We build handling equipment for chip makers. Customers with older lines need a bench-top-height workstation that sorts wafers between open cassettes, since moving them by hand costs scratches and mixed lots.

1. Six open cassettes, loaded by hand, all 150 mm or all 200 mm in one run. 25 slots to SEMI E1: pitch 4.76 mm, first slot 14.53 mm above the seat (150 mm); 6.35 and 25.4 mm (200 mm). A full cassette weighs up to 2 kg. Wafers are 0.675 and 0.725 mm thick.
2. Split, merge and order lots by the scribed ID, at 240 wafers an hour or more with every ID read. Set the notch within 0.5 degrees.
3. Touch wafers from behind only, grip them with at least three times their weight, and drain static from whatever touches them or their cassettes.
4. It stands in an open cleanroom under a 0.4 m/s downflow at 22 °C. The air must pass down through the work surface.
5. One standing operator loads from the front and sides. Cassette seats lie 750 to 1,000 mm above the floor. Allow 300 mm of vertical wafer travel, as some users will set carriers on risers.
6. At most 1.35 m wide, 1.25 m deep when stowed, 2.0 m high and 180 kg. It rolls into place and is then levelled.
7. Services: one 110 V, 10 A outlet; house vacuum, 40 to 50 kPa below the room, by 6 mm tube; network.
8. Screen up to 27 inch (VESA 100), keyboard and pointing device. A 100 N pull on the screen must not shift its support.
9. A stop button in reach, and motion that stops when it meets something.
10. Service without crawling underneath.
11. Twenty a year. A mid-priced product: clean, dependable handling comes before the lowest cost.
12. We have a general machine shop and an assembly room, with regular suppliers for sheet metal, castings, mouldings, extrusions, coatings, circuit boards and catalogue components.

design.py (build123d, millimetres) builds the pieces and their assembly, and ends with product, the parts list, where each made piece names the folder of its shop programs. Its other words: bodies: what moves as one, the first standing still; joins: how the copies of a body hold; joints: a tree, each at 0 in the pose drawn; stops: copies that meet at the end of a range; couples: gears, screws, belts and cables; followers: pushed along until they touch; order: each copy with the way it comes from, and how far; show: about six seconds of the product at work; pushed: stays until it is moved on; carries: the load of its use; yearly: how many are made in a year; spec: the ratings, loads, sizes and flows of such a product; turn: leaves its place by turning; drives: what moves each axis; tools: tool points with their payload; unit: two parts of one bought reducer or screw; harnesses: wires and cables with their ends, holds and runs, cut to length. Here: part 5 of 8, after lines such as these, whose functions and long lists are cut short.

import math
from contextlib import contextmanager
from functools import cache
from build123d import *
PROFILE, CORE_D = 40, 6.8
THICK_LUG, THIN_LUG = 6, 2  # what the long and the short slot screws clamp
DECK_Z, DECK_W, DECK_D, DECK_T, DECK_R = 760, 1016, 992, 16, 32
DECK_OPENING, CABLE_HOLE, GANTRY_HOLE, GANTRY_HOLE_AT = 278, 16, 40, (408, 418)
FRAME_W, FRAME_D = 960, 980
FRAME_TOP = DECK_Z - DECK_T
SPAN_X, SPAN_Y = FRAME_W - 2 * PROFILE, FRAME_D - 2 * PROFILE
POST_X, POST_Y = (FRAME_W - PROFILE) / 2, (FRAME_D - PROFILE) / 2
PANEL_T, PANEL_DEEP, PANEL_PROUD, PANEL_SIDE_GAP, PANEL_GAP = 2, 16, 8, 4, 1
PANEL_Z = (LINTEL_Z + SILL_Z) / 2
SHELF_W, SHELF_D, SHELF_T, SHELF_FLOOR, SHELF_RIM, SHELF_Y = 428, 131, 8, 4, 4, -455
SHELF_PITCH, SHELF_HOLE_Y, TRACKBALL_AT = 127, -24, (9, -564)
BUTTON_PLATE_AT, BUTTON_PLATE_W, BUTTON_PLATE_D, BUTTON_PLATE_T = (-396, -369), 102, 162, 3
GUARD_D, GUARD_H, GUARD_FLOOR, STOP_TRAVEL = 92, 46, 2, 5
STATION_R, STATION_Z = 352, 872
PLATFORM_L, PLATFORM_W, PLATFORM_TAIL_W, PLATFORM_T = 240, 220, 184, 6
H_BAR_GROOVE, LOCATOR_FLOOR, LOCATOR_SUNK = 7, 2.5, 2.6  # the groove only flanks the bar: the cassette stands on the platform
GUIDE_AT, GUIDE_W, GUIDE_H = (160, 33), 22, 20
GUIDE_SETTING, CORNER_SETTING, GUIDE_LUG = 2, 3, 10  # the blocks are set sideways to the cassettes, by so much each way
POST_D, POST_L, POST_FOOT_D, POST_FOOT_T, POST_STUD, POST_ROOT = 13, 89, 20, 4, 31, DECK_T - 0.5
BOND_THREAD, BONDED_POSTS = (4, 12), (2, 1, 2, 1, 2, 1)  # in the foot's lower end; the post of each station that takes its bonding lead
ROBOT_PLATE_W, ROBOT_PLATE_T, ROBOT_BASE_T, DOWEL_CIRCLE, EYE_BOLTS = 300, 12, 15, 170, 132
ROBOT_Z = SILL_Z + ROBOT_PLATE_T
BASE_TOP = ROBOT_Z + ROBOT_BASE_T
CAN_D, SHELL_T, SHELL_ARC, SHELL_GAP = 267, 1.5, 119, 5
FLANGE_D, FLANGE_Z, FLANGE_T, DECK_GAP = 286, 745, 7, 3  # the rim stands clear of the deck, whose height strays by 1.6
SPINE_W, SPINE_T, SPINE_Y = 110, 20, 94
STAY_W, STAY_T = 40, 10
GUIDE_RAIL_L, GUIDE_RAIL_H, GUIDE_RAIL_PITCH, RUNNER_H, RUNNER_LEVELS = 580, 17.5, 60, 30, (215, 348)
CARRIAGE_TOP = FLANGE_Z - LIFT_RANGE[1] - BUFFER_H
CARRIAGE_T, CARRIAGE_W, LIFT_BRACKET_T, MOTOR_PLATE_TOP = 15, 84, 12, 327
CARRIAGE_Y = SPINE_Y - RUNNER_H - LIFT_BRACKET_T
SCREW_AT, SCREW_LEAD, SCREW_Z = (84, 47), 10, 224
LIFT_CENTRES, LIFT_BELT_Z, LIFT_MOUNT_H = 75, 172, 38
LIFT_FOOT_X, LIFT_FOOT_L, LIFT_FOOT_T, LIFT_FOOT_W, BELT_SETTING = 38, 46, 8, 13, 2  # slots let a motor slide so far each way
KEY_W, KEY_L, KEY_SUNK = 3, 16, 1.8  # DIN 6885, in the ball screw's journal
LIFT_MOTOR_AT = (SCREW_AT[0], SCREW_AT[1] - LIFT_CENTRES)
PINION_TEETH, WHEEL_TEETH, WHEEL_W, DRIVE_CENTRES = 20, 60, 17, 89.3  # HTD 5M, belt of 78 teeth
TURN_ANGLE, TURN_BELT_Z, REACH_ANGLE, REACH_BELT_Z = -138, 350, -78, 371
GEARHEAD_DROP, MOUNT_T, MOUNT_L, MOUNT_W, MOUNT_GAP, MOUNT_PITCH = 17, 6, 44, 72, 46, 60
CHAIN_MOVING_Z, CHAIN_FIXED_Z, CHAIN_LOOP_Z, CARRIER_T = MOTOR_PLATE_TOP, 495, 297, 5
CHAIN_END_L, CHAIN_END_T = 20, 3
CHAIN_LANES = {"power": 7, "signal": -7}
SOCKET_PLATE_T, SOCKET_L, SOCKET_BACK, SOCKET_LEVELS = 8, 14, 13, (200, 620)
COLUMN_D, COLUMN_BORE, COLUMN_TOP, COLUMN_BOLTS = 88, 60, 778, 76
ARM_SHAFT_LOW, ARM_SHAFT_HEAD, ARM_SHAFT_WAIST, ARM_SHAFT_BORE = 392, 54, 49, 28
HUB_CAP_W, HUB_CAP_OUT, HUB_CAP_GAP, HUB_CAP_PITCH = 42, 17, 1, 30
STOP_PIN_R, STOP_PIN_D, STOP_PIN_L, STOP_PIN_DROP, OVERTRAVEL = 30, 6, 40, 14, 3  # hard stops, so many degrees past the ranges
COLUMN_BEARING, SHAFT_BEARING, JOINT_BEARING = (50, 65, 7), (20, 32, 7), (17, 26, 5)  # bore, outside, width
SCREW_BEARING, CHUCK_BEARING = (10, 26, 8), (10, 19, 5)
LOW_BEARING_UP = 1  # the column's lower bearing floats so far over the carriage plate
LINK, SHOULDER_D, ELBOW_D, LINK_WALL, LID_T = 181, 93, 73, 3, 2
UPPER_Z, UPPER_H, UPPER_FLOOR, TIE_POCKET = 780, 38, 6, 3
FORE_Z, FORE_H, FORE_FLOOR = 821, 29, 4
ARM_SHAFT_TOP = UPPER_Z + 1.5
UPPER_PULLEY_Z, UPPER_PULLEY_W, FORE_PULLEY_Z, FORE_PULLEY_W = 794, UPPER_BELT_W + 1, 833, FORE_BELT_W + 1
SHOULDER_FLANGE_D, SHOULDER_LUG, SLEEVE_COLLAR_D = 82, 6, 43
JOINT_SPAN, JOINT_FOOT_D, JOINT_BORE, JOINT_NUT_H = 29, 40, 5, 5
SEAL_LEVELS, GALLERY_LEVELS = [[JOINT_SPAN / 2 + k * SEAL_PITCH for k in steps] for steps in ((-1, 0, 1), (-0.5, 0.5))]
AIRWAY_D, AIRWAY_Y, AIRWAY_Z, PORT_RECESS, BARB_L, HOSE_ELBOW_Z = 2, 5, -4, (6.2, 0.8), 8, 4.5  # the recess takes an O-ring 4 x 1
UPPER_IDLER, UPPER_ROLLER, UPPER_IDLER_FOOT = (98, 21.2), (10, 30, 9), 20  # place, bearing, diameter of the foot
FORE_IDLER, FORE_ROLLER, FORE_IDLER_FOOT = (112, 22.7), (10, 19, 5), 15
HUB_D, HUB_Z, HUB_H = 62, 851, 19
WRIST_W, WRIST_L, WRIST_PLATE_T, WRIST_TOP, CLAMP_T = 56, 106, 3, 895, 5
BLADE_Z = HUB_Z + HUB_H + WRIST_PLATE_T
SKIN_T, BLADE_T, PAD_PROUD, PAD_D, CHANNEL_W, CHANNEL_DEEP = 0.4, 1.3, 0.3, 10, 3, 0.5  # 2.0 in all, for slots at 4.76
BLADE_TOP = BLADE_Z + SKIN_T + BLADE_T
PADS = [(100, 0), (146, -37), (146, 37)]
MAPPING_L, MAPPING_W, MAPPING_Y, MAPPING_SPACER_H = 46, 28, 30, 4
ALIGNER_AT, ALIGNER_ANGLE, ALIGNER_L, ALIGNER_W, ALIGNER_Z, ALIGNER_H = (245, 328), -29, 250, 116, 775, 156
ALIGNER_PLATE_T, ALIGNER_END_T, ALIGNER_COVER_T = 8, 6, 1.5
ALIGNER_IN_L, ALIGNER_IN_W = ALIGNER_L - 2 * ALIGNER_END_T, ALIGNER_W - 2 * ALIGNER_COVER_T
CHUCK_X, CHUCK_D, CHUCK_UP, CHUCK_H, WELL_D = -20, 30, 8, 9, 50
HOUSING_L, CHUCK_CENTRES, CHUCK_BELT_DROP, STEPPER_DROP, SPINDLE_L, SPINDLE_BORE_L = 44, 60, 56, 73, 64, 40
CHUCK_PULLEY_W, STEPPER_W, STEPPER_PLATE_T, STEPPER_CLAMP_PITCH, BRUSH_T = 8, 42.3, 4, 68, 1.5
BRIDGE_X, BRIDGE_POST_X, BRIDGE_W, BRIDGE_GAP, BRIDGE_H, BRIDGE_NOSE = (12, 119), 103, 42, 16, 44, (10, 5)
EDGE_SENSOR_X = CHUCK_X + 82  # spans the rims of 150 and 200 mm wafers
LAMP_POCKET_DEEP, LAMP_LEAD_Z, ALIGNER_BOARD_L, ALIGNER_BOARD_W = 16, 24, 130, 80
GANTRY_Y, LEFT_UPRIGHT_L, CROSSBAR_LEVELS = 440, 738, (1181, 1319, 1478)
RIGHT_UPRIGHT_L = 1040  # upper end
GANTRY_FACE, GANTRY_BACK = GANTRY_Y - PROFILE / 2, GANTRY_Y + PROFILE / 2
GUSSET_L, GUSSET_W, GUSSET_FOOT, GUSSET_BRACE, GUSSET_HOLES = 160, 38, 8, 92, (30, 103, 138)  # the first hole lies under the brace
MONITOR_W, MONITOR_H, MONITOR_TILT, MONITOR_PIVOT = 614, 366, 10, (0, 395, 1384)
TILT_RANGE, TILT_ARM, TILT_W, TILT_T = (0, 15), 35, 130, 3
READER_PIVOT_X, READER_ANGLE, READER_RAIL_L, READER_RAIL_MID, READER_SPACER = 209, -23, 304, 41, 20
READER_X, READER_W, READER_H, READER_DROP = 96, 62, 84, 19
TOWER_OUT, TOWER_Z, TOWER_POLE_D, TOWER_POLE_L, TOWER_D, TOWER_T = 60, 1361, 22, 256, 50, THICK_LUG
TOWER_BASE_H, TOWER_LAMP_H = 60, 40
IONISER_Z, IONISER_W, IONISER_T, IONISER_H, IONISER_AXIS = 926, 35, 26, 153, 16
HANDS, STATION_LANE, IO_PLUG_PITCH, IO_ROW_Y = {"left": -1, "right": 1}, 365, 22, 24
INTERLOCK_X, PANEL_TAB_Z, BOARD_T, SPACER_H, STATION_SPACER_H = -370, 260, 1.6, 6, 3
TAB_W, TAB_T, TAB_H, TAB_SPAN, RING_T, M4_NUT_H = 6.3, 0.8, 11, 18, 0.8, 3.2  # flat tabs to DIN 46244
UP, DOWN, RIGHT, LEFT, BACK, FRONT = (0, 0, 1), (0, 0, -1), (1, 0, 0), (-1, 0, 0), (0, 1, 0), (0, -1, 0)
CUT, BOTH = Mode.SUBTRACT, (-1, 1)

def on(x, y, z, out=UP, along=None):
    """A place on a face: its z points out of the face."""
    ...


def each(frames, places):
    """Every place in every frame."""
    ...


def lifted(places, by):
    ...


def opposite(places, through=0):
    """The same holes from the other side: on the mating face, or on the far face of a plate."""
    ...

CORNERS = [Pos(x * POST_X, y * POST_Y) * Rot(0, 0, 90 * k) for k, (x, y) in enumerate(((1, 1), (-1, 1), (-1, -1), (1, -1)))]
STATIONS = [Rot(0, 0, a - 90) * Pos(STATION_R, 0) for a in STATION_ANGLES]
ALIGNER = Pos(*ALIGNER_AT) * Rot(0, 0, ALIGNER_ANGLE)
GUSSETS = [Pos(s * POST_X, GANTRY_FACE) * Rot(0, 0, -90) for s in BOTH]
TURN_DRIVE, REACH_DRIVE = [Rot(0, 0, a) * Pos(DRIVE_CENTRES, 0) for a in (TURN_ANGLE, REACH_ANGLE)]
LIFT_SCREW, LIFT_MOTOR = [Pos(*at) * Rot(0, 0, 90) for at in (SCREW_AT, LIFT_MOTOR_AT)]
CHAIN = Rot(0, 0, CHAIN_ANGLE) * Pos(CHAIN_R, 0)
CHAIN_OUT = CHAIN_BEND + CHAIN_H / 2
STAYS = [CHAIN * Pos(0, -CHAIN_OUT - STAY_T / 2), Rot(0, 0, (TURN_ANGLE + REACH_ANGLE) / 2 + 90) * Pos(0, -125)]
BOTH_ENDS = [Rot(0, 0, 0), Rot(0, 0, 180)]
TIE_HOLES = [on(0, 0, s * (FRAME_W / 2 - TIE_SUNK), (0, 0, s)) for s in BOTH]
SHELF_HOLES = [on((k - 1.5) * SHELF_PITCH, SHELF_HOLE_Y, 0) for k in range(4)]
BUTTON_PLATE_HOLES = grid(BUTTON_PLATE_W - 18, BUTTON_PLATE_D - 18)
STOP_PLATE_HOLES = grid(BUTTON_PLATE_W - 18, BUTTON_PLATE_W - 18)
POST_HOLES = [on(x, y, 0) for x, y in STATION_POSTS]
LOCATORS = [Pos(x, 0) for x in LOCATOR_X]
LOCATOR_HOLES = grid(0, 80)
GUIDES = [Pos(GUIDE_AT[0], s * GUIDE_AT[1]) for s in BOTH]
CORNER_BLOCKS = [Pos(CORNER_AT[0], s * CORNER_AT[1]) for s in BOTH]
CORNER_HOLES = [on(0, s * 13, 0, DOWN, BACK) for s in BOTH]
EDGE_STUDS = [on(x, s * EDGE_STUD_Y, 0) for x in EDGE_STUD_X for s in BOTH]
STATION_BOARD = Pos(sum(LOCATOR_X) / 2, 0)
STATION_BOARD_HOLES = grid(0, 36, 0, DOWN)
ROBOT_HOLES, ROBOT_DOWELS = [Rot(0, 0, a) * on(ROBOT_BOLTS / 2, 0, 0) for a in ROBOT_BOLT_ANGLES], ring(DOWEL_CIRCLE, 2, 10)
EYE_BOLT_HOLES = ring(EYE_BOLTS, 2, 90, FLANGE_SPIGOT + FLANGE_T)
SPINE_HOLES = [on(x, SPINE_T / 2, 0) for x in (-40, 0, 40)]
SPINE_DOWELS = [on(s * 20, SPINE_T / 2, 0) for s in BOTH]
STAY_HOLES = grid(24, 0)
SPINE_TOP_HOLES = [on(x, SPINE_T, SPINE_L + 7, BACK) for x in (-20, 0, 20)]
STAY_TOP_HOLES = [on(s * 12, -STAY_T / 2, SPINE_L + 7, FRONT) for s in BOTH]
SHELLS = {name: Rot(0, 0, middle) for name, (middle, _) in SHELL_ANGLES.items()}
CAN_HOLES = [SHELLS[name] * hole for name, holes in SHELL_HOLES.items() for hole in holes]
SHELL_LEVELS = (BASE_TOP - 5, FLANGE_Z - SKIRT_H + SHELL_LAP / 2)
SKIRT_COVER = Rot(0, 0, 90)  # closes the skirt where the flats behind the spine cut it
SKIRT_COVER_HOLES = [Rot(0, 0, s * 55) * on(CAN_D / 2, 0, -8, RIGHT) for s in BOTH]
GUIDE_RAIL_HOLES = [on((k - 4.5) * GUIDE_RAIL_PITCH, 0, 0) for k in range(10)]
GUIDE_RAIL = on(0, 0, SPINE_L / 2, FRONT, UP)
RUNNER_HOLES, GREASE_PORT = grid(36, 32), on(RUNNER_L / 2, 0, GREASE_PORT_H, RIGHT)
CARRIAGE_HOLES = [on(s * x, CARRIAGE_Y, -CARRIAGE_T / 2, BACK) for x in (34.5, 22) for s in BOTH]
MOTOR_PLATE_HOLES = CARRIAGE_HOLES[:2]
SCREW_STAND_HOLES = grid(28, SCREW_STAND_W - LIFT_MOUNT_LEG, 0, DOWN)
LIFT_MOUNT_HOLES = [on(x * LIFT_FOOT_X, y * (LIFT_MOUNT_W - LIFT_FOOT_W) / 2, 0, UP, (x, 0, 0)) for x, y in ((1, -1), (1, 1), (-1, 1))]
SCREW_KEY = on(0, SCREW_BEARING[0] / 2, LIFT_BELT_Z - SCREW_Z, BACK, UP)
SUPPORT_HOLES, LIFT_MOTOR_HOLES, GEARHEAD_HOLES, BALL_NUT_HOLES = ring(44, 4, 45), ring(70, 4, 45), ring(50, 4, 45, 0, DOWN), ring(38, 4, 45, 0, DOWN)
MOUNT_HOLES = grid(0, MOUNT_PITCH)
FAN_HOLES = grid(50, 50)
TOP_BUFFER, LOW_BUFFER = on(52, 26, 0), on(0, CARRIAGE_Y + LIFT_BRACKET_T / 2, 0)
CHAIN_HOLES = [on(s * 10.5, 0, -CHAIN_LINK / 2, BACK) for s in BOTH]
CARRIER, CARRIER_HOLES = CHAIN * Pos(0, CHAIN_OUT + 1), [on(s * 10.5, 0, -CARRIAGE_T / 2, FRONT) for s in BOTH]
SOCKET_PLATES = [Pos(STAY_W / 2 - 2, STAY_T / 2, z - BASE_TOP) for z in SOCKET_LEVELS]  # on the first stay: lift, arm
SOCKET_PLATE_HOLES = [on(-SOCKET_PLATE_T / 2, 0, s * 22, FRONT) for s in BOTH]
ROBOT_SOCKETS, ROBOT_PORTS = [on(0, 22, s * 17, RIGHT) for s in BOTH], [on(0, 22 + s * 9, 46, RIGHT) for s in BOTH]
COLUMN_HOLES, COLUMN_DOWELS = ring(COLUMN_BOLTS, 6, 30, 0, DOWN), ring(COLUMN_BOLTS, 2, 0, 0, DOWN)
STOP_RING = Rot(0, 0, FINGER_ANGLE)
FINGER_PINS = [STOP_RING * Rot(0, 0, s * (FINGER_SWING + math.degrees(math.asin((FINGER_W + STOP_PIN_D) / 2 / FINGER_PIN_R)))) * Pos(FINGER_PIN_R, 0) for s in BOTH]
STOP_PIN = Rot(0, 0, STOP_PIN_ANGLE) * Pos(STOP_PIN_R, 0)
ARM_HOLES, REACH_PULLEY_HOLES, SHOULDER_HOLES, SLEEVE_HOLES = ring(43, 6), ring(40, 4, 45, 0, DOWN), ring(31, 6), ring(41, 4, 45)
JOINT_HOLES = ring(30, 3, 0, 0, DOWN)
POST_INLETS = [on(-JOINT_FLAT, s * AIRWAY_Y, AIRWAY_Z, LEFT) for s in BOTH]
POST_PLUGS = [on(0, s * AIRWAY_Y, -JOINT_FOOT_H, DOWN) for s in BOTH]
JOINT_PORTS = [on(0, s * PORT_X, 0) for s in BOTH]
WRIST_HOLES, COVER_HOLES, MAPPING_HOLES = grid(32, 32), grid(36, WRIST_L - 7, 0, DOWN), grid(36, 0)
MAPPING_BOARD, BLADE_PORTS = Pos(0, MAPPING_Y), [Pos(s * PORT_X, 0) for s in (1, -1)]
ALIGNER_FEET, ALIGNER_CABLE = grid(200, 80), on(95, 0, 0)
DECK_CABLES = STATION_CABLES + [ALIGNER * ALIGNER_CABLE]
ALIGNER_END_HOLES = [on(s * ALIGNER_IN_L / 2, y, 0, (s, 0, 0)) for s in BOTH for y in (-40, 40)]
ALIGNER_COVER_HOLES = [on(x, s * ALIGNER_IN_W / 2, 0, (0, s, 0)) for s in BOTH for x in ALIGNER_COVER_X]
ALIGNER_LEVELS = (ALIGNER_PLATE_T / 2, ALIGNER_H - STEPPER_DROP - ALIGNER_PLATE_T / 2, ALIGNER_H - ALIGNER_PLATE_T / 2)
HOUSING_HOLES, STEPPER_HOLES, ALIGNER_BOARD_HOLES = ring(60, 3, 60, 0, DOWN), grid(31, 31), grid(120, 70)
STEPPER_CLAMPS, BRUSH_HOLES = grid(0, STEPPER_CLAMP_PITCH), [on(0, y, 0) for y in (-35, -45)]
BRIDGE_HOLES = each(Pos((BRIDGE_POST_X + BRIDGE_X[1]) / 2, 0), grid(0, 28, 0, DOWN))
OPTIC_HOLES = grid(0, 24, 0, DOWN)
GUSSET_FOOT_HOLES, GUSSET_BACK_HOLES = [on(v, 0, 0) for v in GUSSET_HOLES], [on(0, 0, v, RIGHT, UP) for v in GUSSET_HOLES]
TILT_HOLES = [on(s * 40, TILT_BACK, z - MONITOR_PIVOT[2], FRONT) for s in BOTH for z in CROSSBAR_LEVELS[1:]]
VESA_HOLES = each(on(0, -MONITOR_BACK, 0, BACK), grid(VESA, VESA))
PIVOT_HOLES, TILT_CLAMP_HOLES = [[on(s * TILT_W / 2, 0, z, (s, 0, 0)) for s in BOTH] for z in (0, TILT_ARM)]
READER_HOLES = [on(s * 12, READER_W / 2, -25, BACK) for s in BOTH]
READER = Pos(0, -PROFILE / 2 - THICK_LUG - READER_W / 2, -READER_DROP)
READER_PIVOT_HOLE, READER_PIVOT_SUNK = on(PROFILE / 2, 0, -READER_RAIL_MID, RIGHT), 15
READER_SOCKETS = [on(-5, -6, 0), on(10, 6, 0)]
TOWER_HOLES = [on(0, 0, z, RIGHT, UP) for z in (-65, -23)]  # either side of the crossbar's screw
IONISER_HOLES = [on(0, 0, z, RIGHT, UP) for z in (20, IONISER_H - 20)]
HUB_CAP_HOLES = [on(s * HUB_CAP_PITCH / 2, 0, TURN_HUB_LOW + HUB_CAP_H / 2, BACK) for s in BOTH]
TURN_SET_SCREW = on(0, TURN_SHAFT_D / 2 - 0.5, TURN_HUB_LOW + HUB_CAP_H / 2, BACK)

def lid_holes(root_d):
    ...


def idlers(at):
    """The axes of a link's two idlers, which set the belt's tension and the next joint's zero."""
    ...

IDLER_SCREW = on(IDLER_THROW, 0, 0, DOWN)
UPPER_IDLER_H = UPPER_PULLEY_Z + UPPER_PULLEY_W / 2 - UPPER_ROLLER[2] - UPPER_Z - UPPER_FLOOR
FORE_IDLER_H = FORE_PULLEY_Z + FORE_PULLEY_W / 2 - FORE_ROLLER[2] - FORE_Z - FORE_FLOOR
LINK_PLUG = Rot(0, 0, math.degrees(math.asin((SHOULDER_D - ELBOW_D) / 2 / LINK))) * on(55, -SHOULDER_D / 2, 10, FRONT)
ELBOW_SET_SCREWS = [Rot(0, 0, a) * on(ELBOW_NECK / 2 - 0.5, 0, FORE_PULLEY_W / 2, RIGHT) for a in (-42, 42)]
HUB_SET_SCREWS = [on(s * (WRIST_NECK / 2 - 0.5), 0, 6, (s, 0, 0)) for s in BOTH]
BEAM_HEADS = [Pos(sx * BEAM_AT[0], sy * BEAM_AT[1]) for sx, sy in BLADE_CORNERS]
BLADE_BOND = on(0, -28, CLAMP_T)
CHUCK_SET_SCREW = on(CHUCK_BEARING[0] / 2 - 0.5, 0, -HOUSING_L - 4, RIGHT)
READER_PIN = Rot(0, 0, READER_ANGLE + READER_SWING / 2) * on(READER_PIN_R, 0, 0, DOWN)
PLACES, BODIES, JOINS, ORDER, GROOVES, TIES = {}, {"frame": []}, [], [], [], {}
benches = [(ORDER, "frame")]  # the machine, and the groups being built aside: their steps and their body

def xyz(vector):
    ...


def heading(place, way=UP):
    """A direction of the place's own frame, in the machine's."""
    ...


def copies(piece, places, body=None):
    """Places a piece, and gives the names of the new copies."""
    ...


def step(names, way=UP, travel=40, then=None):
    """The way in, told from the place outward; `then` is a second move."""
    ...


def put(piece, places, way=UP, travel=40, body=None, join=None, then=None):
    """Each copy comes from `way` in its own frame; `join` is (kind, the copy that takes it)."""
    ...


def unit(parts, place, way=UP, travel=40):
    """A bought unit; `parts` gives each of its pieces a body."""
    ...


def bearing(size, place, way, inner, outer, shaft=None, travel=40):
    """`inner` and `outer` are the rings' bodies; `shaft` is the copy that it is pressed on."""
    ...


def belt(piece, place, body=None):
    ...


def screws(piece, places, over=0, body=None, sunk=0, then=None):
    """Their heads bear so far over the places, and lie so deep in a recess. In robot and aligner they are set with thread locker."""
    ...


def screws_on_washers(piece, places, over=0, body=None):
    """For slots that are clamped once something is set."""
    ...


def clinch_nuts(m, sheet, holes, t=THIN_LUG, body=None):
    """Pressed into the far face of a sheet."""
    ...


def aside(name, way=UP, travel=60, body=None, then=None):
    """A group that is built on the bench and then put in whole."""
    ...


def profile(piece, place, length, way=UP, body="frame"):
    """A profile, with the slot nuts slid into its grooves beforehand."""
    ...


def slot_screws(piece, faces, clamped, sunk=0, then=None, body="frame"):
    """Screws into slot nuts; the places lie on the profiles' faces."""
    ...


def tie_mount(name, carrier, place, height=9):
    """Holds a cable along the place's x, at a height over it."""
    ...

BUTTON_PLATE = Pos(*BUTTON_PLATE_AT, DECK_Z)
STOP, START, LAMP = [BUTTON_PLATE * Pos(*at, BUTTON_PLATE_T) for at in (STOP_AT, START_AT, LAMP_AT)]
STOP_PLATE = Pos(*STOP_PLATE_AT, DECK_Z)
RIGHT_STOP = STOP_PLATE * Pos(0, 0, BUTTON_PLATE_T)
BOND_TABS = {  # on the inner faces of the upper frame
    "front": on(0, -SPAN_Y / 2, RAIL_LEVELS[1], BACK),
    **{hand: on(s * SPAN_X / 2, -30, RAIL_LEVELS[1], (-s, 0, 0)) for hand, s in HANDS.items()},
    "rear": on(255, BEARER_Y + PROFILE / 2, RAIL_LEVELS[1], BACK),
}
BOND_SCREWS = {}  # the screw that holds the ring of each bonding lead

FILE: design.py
def build_deck():
    put("Earth tab", list(BOND_TABS.values()))
    slot_screws("Button screw M5x12", list(BOND_TABS.values()), TAB_T)
    with aside("deck"):
        deck = put("Deck", Pos(0, 0, DECK_Z))
        put("Cable bush", lifted(DECK_CABLES, DECK_Z), join=("press", deck))
        put("Gantry bush", Pos(*GANTRY_HOLE_AT, DECK_Z), join=("press", deck))
        for hand, s in HANDS.items():
            tie_mount(hand + " front", deck, on(s * 300, -375, FRAME_TOP, DOWN, (s, 1, 0)))
        tie_mount("keyboard", deck, on(-210, -400, FRAME_TOP, DOWN))
        tie_mount("trackball", deck, on(-60, -345, FRAME_TOP, DOWN))
        for k, station in enumerate(STATIONS):
            posts = each(station, POST_HOLES)
            put("Post foot", lifted(posts, DECK_Z))
            BOND_SCREWS[f"Station {k + 1}"] = screws("Button screw M4x10", opposite(lifted(posts[BONDED_POSTS[k]], FRAME_TOP)), RING_T)
    screws("Sunk screw M8x35", CORNERS, DECK_Z)
    with aside("button plate"):
        put("Button plate", BUTTON_PLATE)
        put("Stop guard", STOP)
        unit({"Stop button body": None, "Stop button head": "stop button"}, STOP * Pos(0, 0, GUARD_FLOOR))
        put("Stop button contacts", lifted(STOP, -BUTTON_PLATE_T), DOWN)
        unit({"Start button body": None, "Start button cap": "start button"}, START)
        put("Power lamp", LAMP)
        put("Panel nut M16", opposite([START, LAMP], BUTTON_PLATE_T))
    with aside("stop plate"):
        put("Stop plate", STOP_PLATE)
        put("Stop guard", RIGHT_STOP)
        unit({"Stop button body": None, "Stop button head": "right stop button"}, RIGHT_STOP * Pos(0, 0, GUARD_FLOOR))
        put("Stop button contacts", lifted(RIGHT_STOP, -BUTTON_PLATE_T), DOWN)
    screws("Button screw M4x12", each(BUTTON_PLATE, BUTTON_PLATE_HOLES) + each(STOP_PLATE, STOP_PLATE_HOLES), BUTTON_PLATE_T)
    place = Pos(0, SHELF_Y, DECK_Z)
    shelf = put("Trackball shelf", place)
    screws("Sunk screw M5x16", each(place, SHELF_HOLES), SHELF_FLOOR)
    body, _ = unit({"Trackball body": None, "Trackball ball": None}, Pos(*TRACKBALL_AT, DECK_Z + SHELF_FLOOR))
    JOINS.append([body, shelf, "rests"])

def build_stations():
    post_top, hang = STATION_Z - PLATFORM_T, PLATFORM_T + STATION_SPACER_H
    for k, station in enumerate(STATIONS):
        posts, top = each(station, POST_HOLES), station * Pos(0, 0, STATION_Z)
        put("Nut M8", opposite(lifted(posts, post_top - POST_L)), DOWN)
        put("Station post", lifted(posts, post_top))
        with aside(f"station {k + 1}"):
            put("Platform", top)
            put("Bar locator", lifted(each(top, LOCATORS), -LOCATOR_SUNK))
            screws("Sunk screw M2.5x6", each(top, each(LOCATORS, LOCATOR_HOLES)), LOCATOR_FLOOR - LOCATOR_SUNK)
            put("Guide block", each(top, GUIDES))
            screws("Cap screw M5x16", each(top, GUIDES), GUIDE_LUG, sunk=GUIDE_H - GUIDE_LUG)
            put("Corner block", each(top, CORNER_BLOCKS))
            screws("Button screw M4x10", each(top, each(CORNER_BLOCKS, CORNER_HOLES)), PLATFORM_T)
            screws("Button screw M4x6", each(top, EDGE_STUDS))
            put("Station spacer", lifted(each(top * STATION_BOARD, STATION_BOARD_HOLES), PLATFORM_T))
            with aside(f"station board {k + 1}", DOWN):
                pcb = put("Station board", lifted(top * STATION_BOARD, -hang - BOARD_T))
                put("Presence sensor", lifted(each(top, LOCATORS), -hang), join=("solder", pcb))
            screws("Button screw M3x10", each(top * STATION_BOARD, STATION_BOARD_HOLES), hang + BOARD_T)
        screws("Sunk screw M5x16", posts, STATION_Z)  # their countersinks are masked from the anodising


SHOULDER = Rot(0, 0, -90)
ELBOW = SHOULDER * Pos(LINK, 0)
FOREARM = ELBOW * Rot(0, 0, 180)
WRIST = FOREARM * Pos(LINK, 0)
ROBOT_BASE, SPINE = Pos(0, 0, BASE_TOP), Pos(0, SPINE_Y, BASE_TOP)


def pinion(piece, place, shaft_r, body, way=UP):
    """Its set screw bears on the shaft's key or flat."""
    put(piece, place, way, body=body)
    put("Set screw M4x4", place * on(0, shaft_r + 4, 0, BACK), UP, 16, body)


def build_robot_base():
    base = put("Robot base", Pos(0, 0, ROBOT_Z))
    put("Dowel pin 8x24", each(lifted(SPINE, -14), SPINE_DOWELS), join=("press", base))
    tie_mount("base left", base, ROBOT_BASE * on(-66, 10, 0, UP, BACK))
    tie_mount("by the fan", base, ROBOT_BASE * on(-44, -8, 0, UP, BACK))
    tie_mount("base power", base, ROBOT_BASE * Pos(10, -64) * Rot(0, 0, -30))
    tie_mount("base signal", base, ROBOT_BASE * Pos(25, -45) * Rot(0, 0, -15))
    put("Robot fan", ROBOT_BASE)
    screws("Cap screw M4x25", each(ROBOT_BASE, FAN_HOLES), 15)
    put("Buffer", ROBOT_BASE * LOW_BUFFER)
    seat = BASE_TOP + LIFT_MOUNT_H
    with aside("lift screw"):
        screw = Pos(*SCREW_AT)
        step(copies("Ball screw", lifted(screw, SCREW_Z), "lift screw") + copies("Ball nut", lifted(LIFT_SCREW, CARRIAGE_TOP - CARRIAGE_T), "carriage"))
        unit({"Screw support": None, "Screw support inner": "lift screw"}, LIFT_SCREW * Pos(0, 0, seat), DOWN, 70)
        put("Lock nut M12", screw * on(0, 0, seat - 2, DOWN), body="lift screw")
        put("Screw key", lifted(screw * Pos(0, 0, SCREW_Z) * SCREW_KEY, -KEY_SUNK), UP, 10, "lift screw")
        bearing(6000, screw * Pos(0, 0, FLANGE_Z), UP, "lift screw", None, "Ball screw-1")
        put("Circlip", lifted(screw, FLANGE_Z + SCREW_BEARING[2] + 0.1), UP, 10, "lift screw")
        put("Screw stand", ROBOT_BASE * LIFT_SCREW, DOWN)
        for hole in each(LIFT_SCREW, SUPPORT_HOLES):
            screws("Cap screw M4x16", hole, seat + 10)
        pinion("Screw pinion", screw * Pos(0, 0, LIFT_BELT_Z), SCREW_BEARING[0] / 2 - KEY_SUNK + KEY_W, "lift screw", DOWN)
    with aside("lift motor"):
        motor = on(*LIFT_MOTOR_AT, seat, DOWN)
        put("Lift motor mount", ROBOT_BASE * LIFT_MOTOR)
        unit({"Lift motor case": None, "Lift motor shaft": "lift rotor"}, motor, DOWN)
        screws("Cap screw M5x16", opposite(each(motor, LIFT_MOTOR_HOLES)), 7.5)
        pinion("Lift pinion", motor * Pos(0, 0, seat - LIFT_BELT_Z), 9, "lift rotor")
    belt("Lift belt", lifted(LIFT_MOTOR, LIFT_BELT_Z))  # under both pulleys, with the loose motor pushed up to the screw
    screws("Cap screw M5x16", each(ROBOT_BASE * LIFT_SCREW, SCREW_STAND_HOLES), ROBOT_BASE_T - 7)
    screws_on_washers("Cap screw M5x20", each(ROBOT_BASE * LIFT_MOTOR, LIFT_MOUNT_HOLES), LIFT_FOOT_T)


def build_column():
    """Column, flange and both shafts, with the upper link that closes over them."""
    top = Pos(0, 0, CARRIAGE_TOP)
    put("Column", top)
    put("Column wave washer", lifted(top, LOW_BEARING_UP + COLUMN_BEARING[2]), DOWN)
    bearing(6810, top * Pos(0, 0, LOW_BEARING_UP), DOWN, "upper arm", None)
    with aside("carriage plate", DOWN, 40):
        plate = put("Carriage plate", top)
        put("Dowel pin 4x16", each(lifted(top, 6), COLUMN_DOWELS), DOWN, join=("press", plate))
    screws("Cap screw M5x20", each(top, COLUMN_HOLES), CARRIAGE_T - 6)
    put("Buffer", top * TOP_BUFFER)
    with aside("arm shaft", UP, 400):
        shaft = put("Arm shaft", lifted(SHOULDER, ARM_SHAFT_LOW), body="upper arm")
        bearing(6810, Pos(0, 0, COLUMN_TOP - 2 - COLUMN_BEARING[2]), DOWN, "upper arm", None, shaft, travel=400)
    put("Reach pulley", lifted(SHOULDER, REACH_BELT_Z), DOWN, body="upper arm")
    screws("Cap screw M4x30", each(lifted(SHOULDER, REACH_BELT_Z), REACH_PULLEY_HOLES), body="upper arm")

    with aside("lift guide", BACK, body="frame"):
        put("Spine", SPINE)
        put("Lift rail", SPINE * GUIDE_RAIL)
        screws("Cap screw M5x20", each(SPINE * GUIDE_RAIL, GUIDE_RAIL_HOLES), GUIDE_RAIL_H - 8.5)
        runners = [on(0, SPINE_Y, z, FRONT, way) for z, way in zip(RUNNER_LEVELS, (UP, DOWN))]  # their grease ports face each other
        for name, runner in zip(("upper runner", "lower runner"), runners[::-1]):
            with aside(name, DOWN, 260, "carriage"):
                put("Lift runner", runner)
                put("Grease elbow", on(*(runner * GREASE_PORT).position, heading(runner, RIGHT)))
        put("Lift bracket", Pos(0, CARRIAGE_Y, CARRIAGE_TOP), FRONT, body="carriage")
        screws("Cap screw M5x12", each(runners, RUNNER_HOLES), RUNNER_H + 6, "carriage")
    screws("Cap screw M6x20", each(top, CARRIAGE_HOLES), 6)
    with aside("flange", UP, 640, "frame"):
        put("Robot flange", Pos(0, 0, FLANGE_Z))
        screws("Set screw M8x8", lifted(EYE_BOLT_HOLES, FLANGE_Z))
        put("Stay", each(ROBOT_BASE, STAYS), DOWN)
        screws("Cap screw M5x16", each(each(ROBOT_BASE, STAYS), STAY_TOP_HOLES), -5)
    screws("Cap screw M6x25", each(SPINE, SPINE_TOP_HOLES), -7, "frame")

    with aside("upper link", body="upper arm"):
        link = put("Upper link", lifted(SHOULDER, UPPER_Z))
        screws("Set screw M6x4", SHOULDER * Pos(0, 0, UPPER_Z) * LINK_PLUG)
        tie_mount("upper link", link, SHOULDER * Pos(UPPER_IDLER[0], 0, UPPER_Z + UPPER_FLOOR - TIE_POCKET), 7.5)
        fit_post("Elbow", ELBOW * Pos(0, 0, UPPER_PULLEY_Z))
        screws("Sunk screw M4x12", each(lifted(ELBOW, UPPER_Z), JOINT_HOLES))
        fit_idlers("Upper idler stud", lifted(SHOULDER, UPPER_Z), UPPER_IDLER, UPPER_FLOOR, UPPER_IDLER_H, 6200, UPPER_ROLLER[2], "upper arm")
    screws("Sunk screw M4x12", each(SHOULDER, ARM_HOLES), UPPER_Z + UPPER_FLOOR, "upper arm")
    with aside("turn shaft", UP, 530, "turret"):
        shaft = put("Turn shaft", lifted(SHOULDER, UPPER_PULLEY_Z))
        head = put("Turn shaft head", lifted(SHOULDER, UPPER_PULLEY_Z), join=("braze", shaft))  # silver braze, in a vacuum furnace
        bearing(6804, Pos(0, 0, ARM_SHAFT_TOP - SHAFT_BEARING[2]), DOWN, None, "upper arm", head, travel=490)


def build_arm_drives():
    plate = Pos(0, 0, MOTOR_PLATE_TOP)
    with aside("arm drives", DOWN, 260):
        carrier = put("Motor plate", plate)
        put("Dowel pin 6x20", each(lifted(plate, -14), FINGER_PINS), join=("press", carrier))
        put("Stop ring", plate * STOP_RING, body="stop ring")
        for use, y in zip(CHAIN_LANES, (42, 22.5)):
            tie_mount("carriage " + use, carrier, plate * on(-CARRIAGE_W / 2, y, -CARRIAGE_T / 2, LEFT, UP))
        put("Chain carrier", lifted(CARRIER, CHAIN_MOVING_Z), FRONT)
        put("Chain end", lifted(CARRIER, CHAIN_MOVING_Z), FRONT)
        screws("Sunk screw M3x14", each(lifted(CARRIER, CHAIN_MOVING_Z), CARRIER_HOLES), CHAIN_END_T)
        for axis, drive, z, screw in (("Turn", TURN_DRIVE, TURN_BELT_Z, "Cap screw M5x20"), ("Reach", REACH_DRIVE, REACH_BELT_Z, "Cap screw M5x45")):
            seat, rotor = drive * Pos(0, 0, z - GEARHEAD_DROP), axis.lower() + " rotor"
            put(axis + " mount", seat)
            unit({"Gearmotor case": None, "Gearmotor shaft": rotor}, seat * Rot(0, 0, 90), DOWN, 80)
            for hole in each(seat, GEARHEAD_HOLES):
                screws("Cap screw M3x10", hole, 5, sunk=39)
            pinion("Drive pinion", drive * Pos(0, 0, z) * Rot(0, 0, 90), 8.5, rotor)
            screws_on_washers(screw, each(seat, MOUNT_HOLES), MOUNT_T)
            belt("Drive belt", drive * Pos(-DRIVE_CENTRES, 0, z))
        with aside("turn pulley", body="turret"):
            pulley = put("Turn pulley", lifted(SHOULDER, TURN_BELT_Z))
            put("Dowel pin 6x40", lifted(SHOULDER * STOP_PIN, TURN_BELT_Z - WHEEL_W / 2 - STOP_PIN_DROP), join=("press", pulley))
    screws("Cap screw M6x20", each(plate, MOTOR_PLATE_HOLES), 6)
    put("Shaft wave washer", lifted(plate, JOINT_BEARING[2] - CARRIAGE_T), DOWN)
    bearing(6803, plate * Pos(0, 0, -CARRIAGE_T), DOWN, "turret", None)
    put("Lock nut M17", opposite(plate, CARRIAGE_T), body="turret")
    hub = SHOULDER * Pos(0, 0, TURN_BELT_Z)
    put("Hub cap", hub, BACK, body="turret", join=("clamp", "Turn shaft-1"))
    screws("Cap screw M5x30", each(hub, HUB_CAP_HOLES), HUB_CAP_OUT, "turret")
    screws("Set screw M4x8", hub * TURN_SET_SCREW, 8, "turret")  # on its flat it sets the arm to the stop pin


def fit_post(name, place):
    """A joint's post with its plugs, barbs and O-rings; plugs and barbs are set with thread sealant."""
    with aside(name.lower() + " post"):
        post = put(name + " post", place)
        screws("Set screw M2.5x3", each(place, POST_PLUGS))
        put("Hose barb", each(place, POST_INLETS), UP, 10)
        put(name + " liner", place, UP, 60, join=("press", post))
        seals = copies("Joint seal", [place * Pos(0, 0, z) for z in SEAL_LEVELS])
        benches[-1][0].append({"put": seals, "in_place": "opened"})  # stretched over a thimble that covers the thread


def arm_joint(piece, place, post, body):
    """A pulley on two bearings on the post of the link before. The self-locking nut is turned 15 degrees past the end of play, which preloads them by 0.04."""
    with aside(piece.lower(), body=body):
        put(piece, place)
        bearing(6803, place, DOWN, post, None)
        bearing(6803, place * Pos(0, 0, JOINT_SPAN - JOINT_BEARING[2]), UP, post, None)
    put("Preload nut M17", lifted(place, JOINT_SPAN), body=post)


IDLERS = {}  # the rolling body of each idler: its link's body, its place and its upper outer ring


def fit_idlers(piece, link, at, floor, height, size, width, body):
    """Once the belt is on, they are swung against it and their screws are tightened, with the arm raised and reaching."""
    for place in each(link, idlers(at)):
        name = f"idler {len(IDLERS) + 1}"
        with aside(name, body=body):
            put(piece, lifted(place, floor))
            for k in range(2):
                _, outer = bearing(size, place * Pos(0, 0, floor + height + k * width), UP, None, name)
            put("Circlip", lifted(place, floor + height + 2 * width + 0.1), UP, 10)
        IDLERS[name] = (body, place * Pos(0, 0, floor + height + width), outer)
        screws(f"Sunk screw M4x{floor + 6}", place * IDLER_SCREW, body=body)


def build_arm():
    put("Shoulder pulley", lifted(SHOULDER, UPPER_PULLEY_Z), body="turret")
    screws("Cap screw M3x12", each(SHOULDER, SHOULDER_HOLES), UPPER_PULLEY_Z + SHOULDER_LUG, "turret", UPPER_PULLEY_W - SHOULDER_LUG)
    put("Shaft liner", lifted(SHOULDER, UPPER_PULLEY_Z), UP, 530, "turret", ("press", "Turn shaft-1"))  # slid in chilled
    arm_joint("Elbow sleeve", FOREARM * Pos(0, 0, UPPER_PULLEY_Z), "upper arm", "forearm")
    belt("Upper belt", lifted(SHOULDER, UPPER_PULLEY_Z + UPPER_PULLEY_W / 2), "upper arm")
    put("Upper lid", lifted(SHOULDER, UPPER_Z + UPPER_H - LID_T), body="upper arm")
    screws("Sunk screw M2.5x8", each(SHOULDER, lid_holes(SHOULDER_D)), UPPER_Z + UPPER_H, "upper arm")

    put("Port seal", lifted(each(FOREARM, JOINT_PORTS), FORE_Z - PORT_RECESS[1] / 2), body="forearm")
    with aside("forearm", body="forearm"):
        link = put("Forearm", lifted(FOREARM, FORE_Z))
        tie_mount("forearm", link, FOREARM * Pos(LINK / 2, 0, FORE_Z + FORE_FLOOR), 7.5)
        put("Hose elbow", lifted(each(FOREARM, JOINT_PORTS), FORE_Z + FORE_FLOOR))
        fit_post("Wrist", WRIST * Pos(0, 0, FORE_PULLEY_Z))
        screws("Sunk screw M4x10", each(lifted(WRIST, FORE_Z), JOINT_HOLES))
        fit_idlers("Forearm idler stud", lifted(FOREARM, FORE_Z), FORE_IDLER, FORE_FLOOR, FORE_IDLER_H, 6800, FORE_ROLLER[2], "forearm")
    screws("Sunk screw M3x10", each(FOREARM, SLEEVE_HOLES), FORE_Z + FORE_FLOOR, "forearm")
    put("Elbow pulley", lifted(ELBOW, FORE_PULLEY_Z), body="upper arm")
    screws("Set screw M3x5", each(lifted(ELBOW, FORE_PULLEY_Z), ELBOW_SET_SCREWS), 5, "upper arm", 3)
    arm_joint("Wrist pulley", WRIST * Pos(0, 0, FORE_PULLEY_Z), "forearm", "hand")
    belt("Forearm belt", lifted(FOREARM, FORE_PULLEY_Z + FORE_PULLEY_W / 2), "forearm")
    put("Forearm lid", lifted(FOREARM, FORE_Z + FORE_H - LID_T), body="forearm")
    screws("Sunk screw M2.5x8", each(FOREARM, lid_holes(ELBOW_D)), FORE_Z + FORE_H, "forearm")

    seals = lifted(BLADE_PORTS, -PORT_RECESS[1] / 2)
    put("Port seal", lifted(seals, FORE_PULLEY_Z + JOINT_SPAN), body="hand")
    with aside("hand", body="hand"):
        put("Wrist hub", lifted(WRIST, HUB_Z))
        put("Port seal", lifted(seals, HUB_Z + HUB_H))
        plate = put("Wrist plate", Pos(0, 0, HUB_Z + HUB_H))
        put("Wire bush", on(0, 0, BLADE_Z, DOWN), DOWN, join=("press", plate))
        put("Port seal", lifted(seals, BLADE_Z))
        with aside("blade"):
            blade = put("Blade", Pos(0, 0, BLADE_Z + SKIN_T))
            for k, head in enumerate(("Beam emitter", "Beam receiver")):
                put(head, lifted(BEAM_HEADS[k::2], BLADE_Z + SKIN_T), DOWN, join=("glue", blade))
            put("Blade skin", Pos(0, 0, BLADE_Z), DOWN, join=("glue", blade))
            put("Blade pad", each(BOTH_ENDS, [Pos(*at, BLADE_TOP) for at in PADS]), join=("glue", blade))
        clamp_top = BLADE_TOP + CLAMP_T
        put("Blade clamp", Pos(0, 0, BLADE_TOP))
        screws("Cap screw M3x16", WRIST_HOLES, clamp_top)
        put("Mapping spacer", lifted(each(MAPPING_BOARD, MAPPING_HOLES), clamp_top))
        put("Mapping board", lifted(MAPPING_BOARD, clamp_top + MAPPING_SPACER_H))
        screws("Cap screw M2.5x10", each(MAPPING_BOARD, MAPPING_HOLES), clamp_top + MAPPING_SPACER_H + BOARD_T)
    screws("Set screw M5x6", each(lifted(WRIST, HUB_Z), HUB_SET_SCREWS), 6, "hand")  # with the hub pressed home on its seals
    BOND_SCREWS["Blade"] = screws("Button screw M3x5", lifted(BLADE_BOND, BLADE_TOP), RING_T, "hand")
    put("Wrist cover", Pos(0, 0, BLADE_Z), body="hand")  # once the board is plugged
    screws("Sunk screw M2.5x8", each(Pos(0, 0, HUB_Z + HUB_H), COVER_HOLES), body="hand")


def build_robot():
    with aside("robot", UP, 640):
        build_robot_base()
        with aside("column", UP, 620, "carriage"):
            build_column()
            build_arm_drives()
        screws("Cap screw M6x20", opposite(each(SPINE, SPINE_HOLES)), ROBOT_BASE_T - 7)
        screws("Cap screw M5x16", opposite(each(each(ROBOT_BASE, STAYS), STAY_HOLES)), ROBOT_BASE_T - 7)
        for hole in each(PLACES["Ball nut"], BALL_NUT_HOLES):
            screws("Cap screw M5x20", hole, 10, "carriage")
        put("Drag chain", lifted(CHAIN, CHAIN_LOOP_Z), RIGHT, 70)
        screws("Sunk screw M3x10", each(CHAIN * Pos(0, -CHAIN_OUT, CHAIN_FIXED_Z), CHAIN_HOLES), 2)
        for use, x in zip(CHAIN_LANES, (10, -10)):
            tie_mount("fixed " + use, "Stay-1", CHAIN * on(x, -CHAIN_OUT, CHAIN_FIXED_Z + 12, BACK, UP))
        for module, place in zip(("Lift", "Arm"), each(ROBOT_BASE * STAYS[0], SOCKET_PLATES)):
            with aside(module.lower() + " socket plate", heading(place, RIGHT)):
                put(module + " socket plate", place)
                for piece, socket in zip((module + " power socket", "Robot socket"), ROBOT_SOCKETS):
                    put(piece, place * socket)
                if module == "Arm":
                    put("Robot port", each(place, ROBOT_PORTS))
                    put("Inner port", each(place, opposite(ROBOT_PORTS, SOCKET_PLATE_T)))
            screws("Cap screw M4x16", each(place, SOCKET_PLATE_HOLES), STAY_T)
        put("Skirt cover", lifted(SKIRT_COVER, FLANGE_Z), RIGHT)
        screws("Button screw M4x6", each(lifted(SKIRT_COVER, FLANGE_Z), SKIRT_COVER_HOLES), SHELL_T)
        build_arm()
    for hole in each(ROBOT_BASE, ROBOT_HOLES):
        screws("Cap screw M8x30", hole, then=xyz((hole.position.X / 2, hole.position.Y / 2, 0)))
    for name, way in (("Front", RIGHT), ("Left", LEFT), ("Right", RIGHT)):  # each comes in through an open side of the cabinet
        step(copies(name + " shell", lifted(SHELLS[name], ROBOT_Z)), way, 170, then=(0, 0, -15))
    ORDER[-3]["turn"] = {"at": [0, 0, 0], "axis": list(UP), "angle": 120}  # the front one is slid round from the right
    for z, rise in zip(SHELL_LEVELS, (200, -200)):
        for hole in each(Pos(0, 0, z), CAN_HOLES):
            screws("Button screw M4x6", hole, SHELL_T, then=(0, 0, rise))


ALIGNER_TOP = ALIGNER * Pos(0, 0, ALIGNER_Z + ALIGNER_H)
SPINDLE = ALIGNER_TOP * Pos(CHUCK_X, 0)
STEPPER = SPINDLE * Pos(-CHUCK_CENTRES, 0, -STEPPER_DROP)


def build_aligner():
    t, sides = ALIGNER_PLATE_T, each(ALIGNER * Pos(0, 0, ALIGNER_Z), BOTH_ENDS)
    floor, sensor = ALIGNER * Pos(0, 0, ALIGNER_Z + t), ALIGNER_TOP * Pos(EDGE_SENSOR_X, 0)
    end_screws = [each(ALIGNER * Pos(0, 0, ALIGNER_Z + z), ALIGNER_END_HOLES) for z in ALIGNER_LEVELS]
    put("Aligner foot", lifted(each(ALIGNER, ALIGNER_FEET), DECK_Z))
    put("Aligner base", floor)
    screws("Cap screw M5x35", each(floor, ALIGNER_FEET))
    put("Board spacer", each(floor, ALIGNER_BOARD_HOLES))
    put("Aligner board", lifted(floor, SPACER_H))
    screws("Cap screw M3x12", each(floor, ALIGNER_BOARD_HOLES), SPACER_H + BOARD_T)
    wall = put("Aligner end", each(sides, Pos(ALIGNER_IN_L / 2, 0)), RIGHT, 10)
    tie_mount("chuck tube", wall, floor * on(ALIGNER_IN_L / 2, 8, 22, LEFT, UP))
    tie_mount("aligner inlet", wall, floor * on(ALIGNER_IN_L / 2, -14, 42, LEFT, UP))
    tie_mount("aligner bond", wall, floor * on(ALIGNER_IN_L / 2, -35, 42, LEFT, UP))
    with aside("aligner drive", UP, 100):
        shelf = put("Aligner shelf", lifted(ALIGNER_TOP, -STEPPER_DROP))
        tie_mount("lamp lead", shelf, ALIGNER_TOP * Pos(72, 45.5, -STEPPER_DROP))
        put("Stepper plate", STEPPER)
        screws_on_washers("Hex screw M4x12", each(STEPPER, STEPPER_CLAMPS), STEPPER_PLATE_T)  # tightened from the open sides, once the belt is taut
        unit({"Stepper case": None, "Stepper shaft": "chuck rotor"}, STEPPER, DOWN)
        screws("Cap screw M3x8", each(STEPPER, STEPPER_HOLES), STEPPER_PLATE_T)
        wheel = STEPPER * Pos(0, 0, STEPPER_DROP - CHUCK_BELT_DROP)
        put("Stepper pinion", wheel, body="chuck rotor")
        screws("Set screw M3x5", wheel * on(0, 2, 8, BACK), 5, "chuck rotor")
        belt("Chuck belt", wheel)  # the spindle comes down through its slack loop
    screws("Sunk screw M3x12", end_screws[0] + end_screws[1], ALIGNER_END_T)
    with aside("aligner head", UP, 110):
        put("Aligner top", ALIGNER_TOP)
        put("Spindle housing", SPINDLE, DOWN)
        screws("Cap screw M3x8", each(SPINDLE, HOUSING_HOLES), t + 4)
        bearing(6800, SPINDLE * Pos(0, 0, -3 - CHUCK_BEARING[2]), UP, "chuck", None, "Chuck spindle-1")
        bearing(6800, SPINDLE * Pos(0, 0, -HOUSING_L), DOWN, "chuck", None)
        put("Chuck spindle", SPINDLE, UP, 70, "chuck")
        put("Chuck pulley", SPINDLE, DOWN, body="chuck")
        screws("Set screw M3x5", SPINDLE * CHUCK_SET_SCREW, 5, "chuck")
        unit({"Rotary union body": None, "Rotary union stem": "chuck"}, SPINDLE * Pos(0, 0, -SPINDLE_L), DOWN)
        put("Chuck", lifted(SPINDLE, CHUCK_UP), body="chuck", join=("glue", "Chuck spindle-1"))
        put("Line sensor", lifted(sensor, -t), DOWN)
        screws("Cap screw M3x8", each(sensor, OPTIC_HOLES), t + 4)
        with aside("sensor bridge"):
            put("Sensor bridge", ALIGNER_TOP)
            screws("Set screw M6x4", ALIGNER_TOP * on(BRIDGE_X[1], 0, LAMP_LEAD_Z, RIGHT))
            put("Edge lamp", lifted(sensor, BRIDGE_GAP + LAMP_POCKET_DEEP), DOWN)
            screws("Cap screw M3x8", each(lifted(sensor, BRIDGE_GAP + LAMP_POCKET_DEEP), OPTIC_HOLES), 4)
        screws("Cap screw M4x16", each(ALIGNER_TOP, BRIDGE_HOLES), t)
    screws("Sunk screw M3x12", end_screws[2], ALIGNER_END_T)
    brush = SPINDLE * Pos(0, 0, -STEPPER_DROP)
    put("Earthing brush", brush, FRONT, 60)
    screws("Button screw M3x8", brush * BRUSH_HOLES[0], BRUSH_T)
    BOND_SCREWS["Aligner"] = screws("Button screw M3x8", brush * BRUSH_HOLES[1], BRUSH_T + RING_T)
    put("Aligner cover", each(sides, Pos(0, -ALIGNER_IN_W / 2)), FRONT, 10)
    screws("Button screw M3x6", each([ALIGNER * Pos(0, 0, ALIGNER_Z + z) for z in ALIGNER_LEVELS[::2]], ALIGNER_COVER_HOLES), ALIGNER_COVER_T)


MONITOR = Pos(MONITOR_PIVOT) * Rot(MONITOR_TILT, 0, 0)
READER_ARM = Pos(READER_PIVOT_X, GANTRY_Y, CROSSBAR_LEVELS[0] - PROFILE - READER_SPACER) * Rot(0, 0, READER_ANGLE)  # at its stop for 150 mm wafers; its screw clamps it
READER_BRACKET = READER_ARM * Pos(READER_X, 0, -PROFILE / 2)
TOWER_BRACKET, IONISER = [Pos(FRAME_W / 2, GANTRY_Y, z) for z in (TOWER_Z, IONISER_Z)]
TOWER = TOWER_BRACKET * Pos(TOWER_OUT, 0)

def build_gantry():
    bars, gussets = [on(0, GANTRY_Y, z, RIGHT) for z in CROSSBAR_LEVELS], lifted(GUSSETS, DECK_Z)
    with aside("gantry"):
        left = profile("Left upright", on(-POST_X, GANTRY_Y, DECK_Z + LEFT_UPRIGHT_L / 2, UP, LEFT), LEFT_UPRIGHT_L)
        for bar in bars:
            profile("Crossbar", bar, SPAN_X, RIGHT)
        right = profile("Right upright", on(POST_X, GANTRY_Y, DECK_Z + RIGHT_UPRIGHT_L / 2), RIGHT_UPRIGHT_L, RIGHT)
        screws("Cap screw M8x45", each(bars, TIE_HOLES))
        put("Gusset", gussets, RIGHT)
        slot_screws("Button screw M8x16", each(gussets, GUSSET_BACK_HOLES), THICK_LUG)
        put("Profile cap", Pos(-POST_X, GANTRY_Y, DECK_Z + LEFT_UPRIGHT_L), join=("press", left))
        put("Profile cap", Pos(POST_X, GANTRY_Y, DECK_Z + RIGHT_UPRIGHT_L), join=("press", right))
    heel, *toes = lifted(GUSSET_FOOT_HOLES, -DECK_T)
    for s, gusset in zip(BOTH, gussets):
        slot_screws("Button screw M8x35", gusset * heel, DECK_T + GUSSET_FOOT, then=(2 * s * GUSSET_W, 0, 0))  # from the side, under the brace
    slot_screws("Button screw M8x35", each(gussets, toes), DECK_T + GUSSET_FOOT)

    with aside("reader spacer", DOWN):
        seat = Pos(READER_ARM.position) * Pos(0, 0, PROFILE / 2)
        spacer = put("Reader spacer", seat)
        put("Dowel pin 5x12", lifted(seat * READER_PIN, -8), join=("press", spacer))
    rail_place = READER_ARM * on(READER_RAIL_MID, 0, 0, RIGHT, DOWN)
    rail = profile("Reader rail", rail_place, READER_RAIL_L, DOWN, "reader")
    slot_screws("Cap screw M8x55", READER_ARM * on(0, 0, PROFILE / 2 + READER_SPACER, DOWN), READER_SPACER + PROFILE - READER_PIVOT_SUNK, READER_PIVOT_SUNK)
    put("Profile cap", [rail_place * on(0, 0, s * READER_RAIL_L / 2, (0, 0, s)) for s in BOTH], body="reader", join=("press", rail))
    with aside("reader", DOWN, 15, "reader"):
        reader = READER_BRACKET * READER
        put("Reader bracket", READER_BRACKET)
        put("Reader", reader, FRONT)
        screws("Cap screw M4x12", each(reader, READER_HOLES), THICK_LUG)
    slot_screws("Button screw M8x16", opposite(READER_BRACKET), THICK_LUG, body="reader")
    for plug, socket in zip(("Reader plug", "Reader blind plug"), READER_SOCKETS):
        put(plug, lifted(reader * socket, 2), UP, 12, "reader")

    put("Tilt bracket", Pos(MONITOR_PIVOT), FRONT)
    slot_screws("Button screw M8x14", each(Pos(MONITOR_PIVOT), TILT_HOLES), TILT_T)
    with aside("monitor", FRONT, body="monitor"):
        unit({"Monitor": None, "Screen bed": None, "Monitor screen": None}, MONITOR)
        with aside("monitor bracket", heading(MONITOR, BACK), 40):
            clinch_nuts(6, put("Monitor bracket", MONITOR), each(MONITOR, TILT_CLAMP_HOLES), TILT_T)
        screws("Button screw M4x10", each(MONITOR, VESA_HOLES), TILT_T)
    put("Pivot screw", each(MONITOR, PIVOT_HOLES), body="monitor")
    put("Nut M6", opposite(each(MONITOR, PIVOT_HOLES), TILT_T), UP, 10, "monitor")  # locks the pivot screw
    screws_on_washers("Cap screw M6x12", each(MONITOR, TILT_CLAMP_HOLES), TILT_T, "monitor")

    put("Tower bracket", TOWER_BRACKET, RIGHT)
    slot_screws("Button screw M8x16", each(TOWER_BRACKET, TOWER_HOLES), TOWER_T)
    with aside("signal tower"):
        lamps = [copies(colour + " lamp", lifted(TOWER, TOWER_POLE_L + TOWER_BASE_H + k * TOWER_LAMP_H))[0] for k, colour in enumerate(("Green", "Amber", "Red"))]
        step(copies("Tower pole", TOWER) + lamps)
        put("Pole nut M22", TOWER, DOWN)
    put("Pole nut M22", opposite(TOWER, TOWER_T))
    unit({"Ioniser": None, "Ioniser nozzle": None}, IONISER, RIGHT)
    slot_screws("Cap screw M5x40", each(IONISER, IONISER_HOLES), IONISER_W - 5)
    put("Ioniser plug", IONISER * Pos(IONISER_AXIS, 0, IONISER_H + 2))
    for name, z, along in (("tower", 1345, UP), ("upper", 1240, UP), ("high", 1110, UP), ("middle", 1000, UP), ("low", 890, UP), ("foot", 800, RIGHT)):
        tie_mount(name, right, on(POST_X, GANTRY_BACK, z, BACK, along))
    tie_mount("monitor tie", "Crossbar-6", on(225, GANTRY_Y, CROSSBAR_LEVELS[1] + PROFILE / 2))
    tie_mount("monitor bar", "Crossbar-6", on(365, GANTRY_BACK, CROSSBAR_LEVELS[1], BACK))
    tie_mount("reader", "Crossbar-5", on(258, GANTRY_Y - 10, CROSSBAR_LEVELS[0] + PROFILE / 2, UP, BACK))
    tie_mount("bar", "Crossbar-5", on(370, GANTRY_BACK, CROSSBAR_LEVELS[0], BACK))


PANEL = Pos(0, PANEL_PROUD, PANEL_Z)
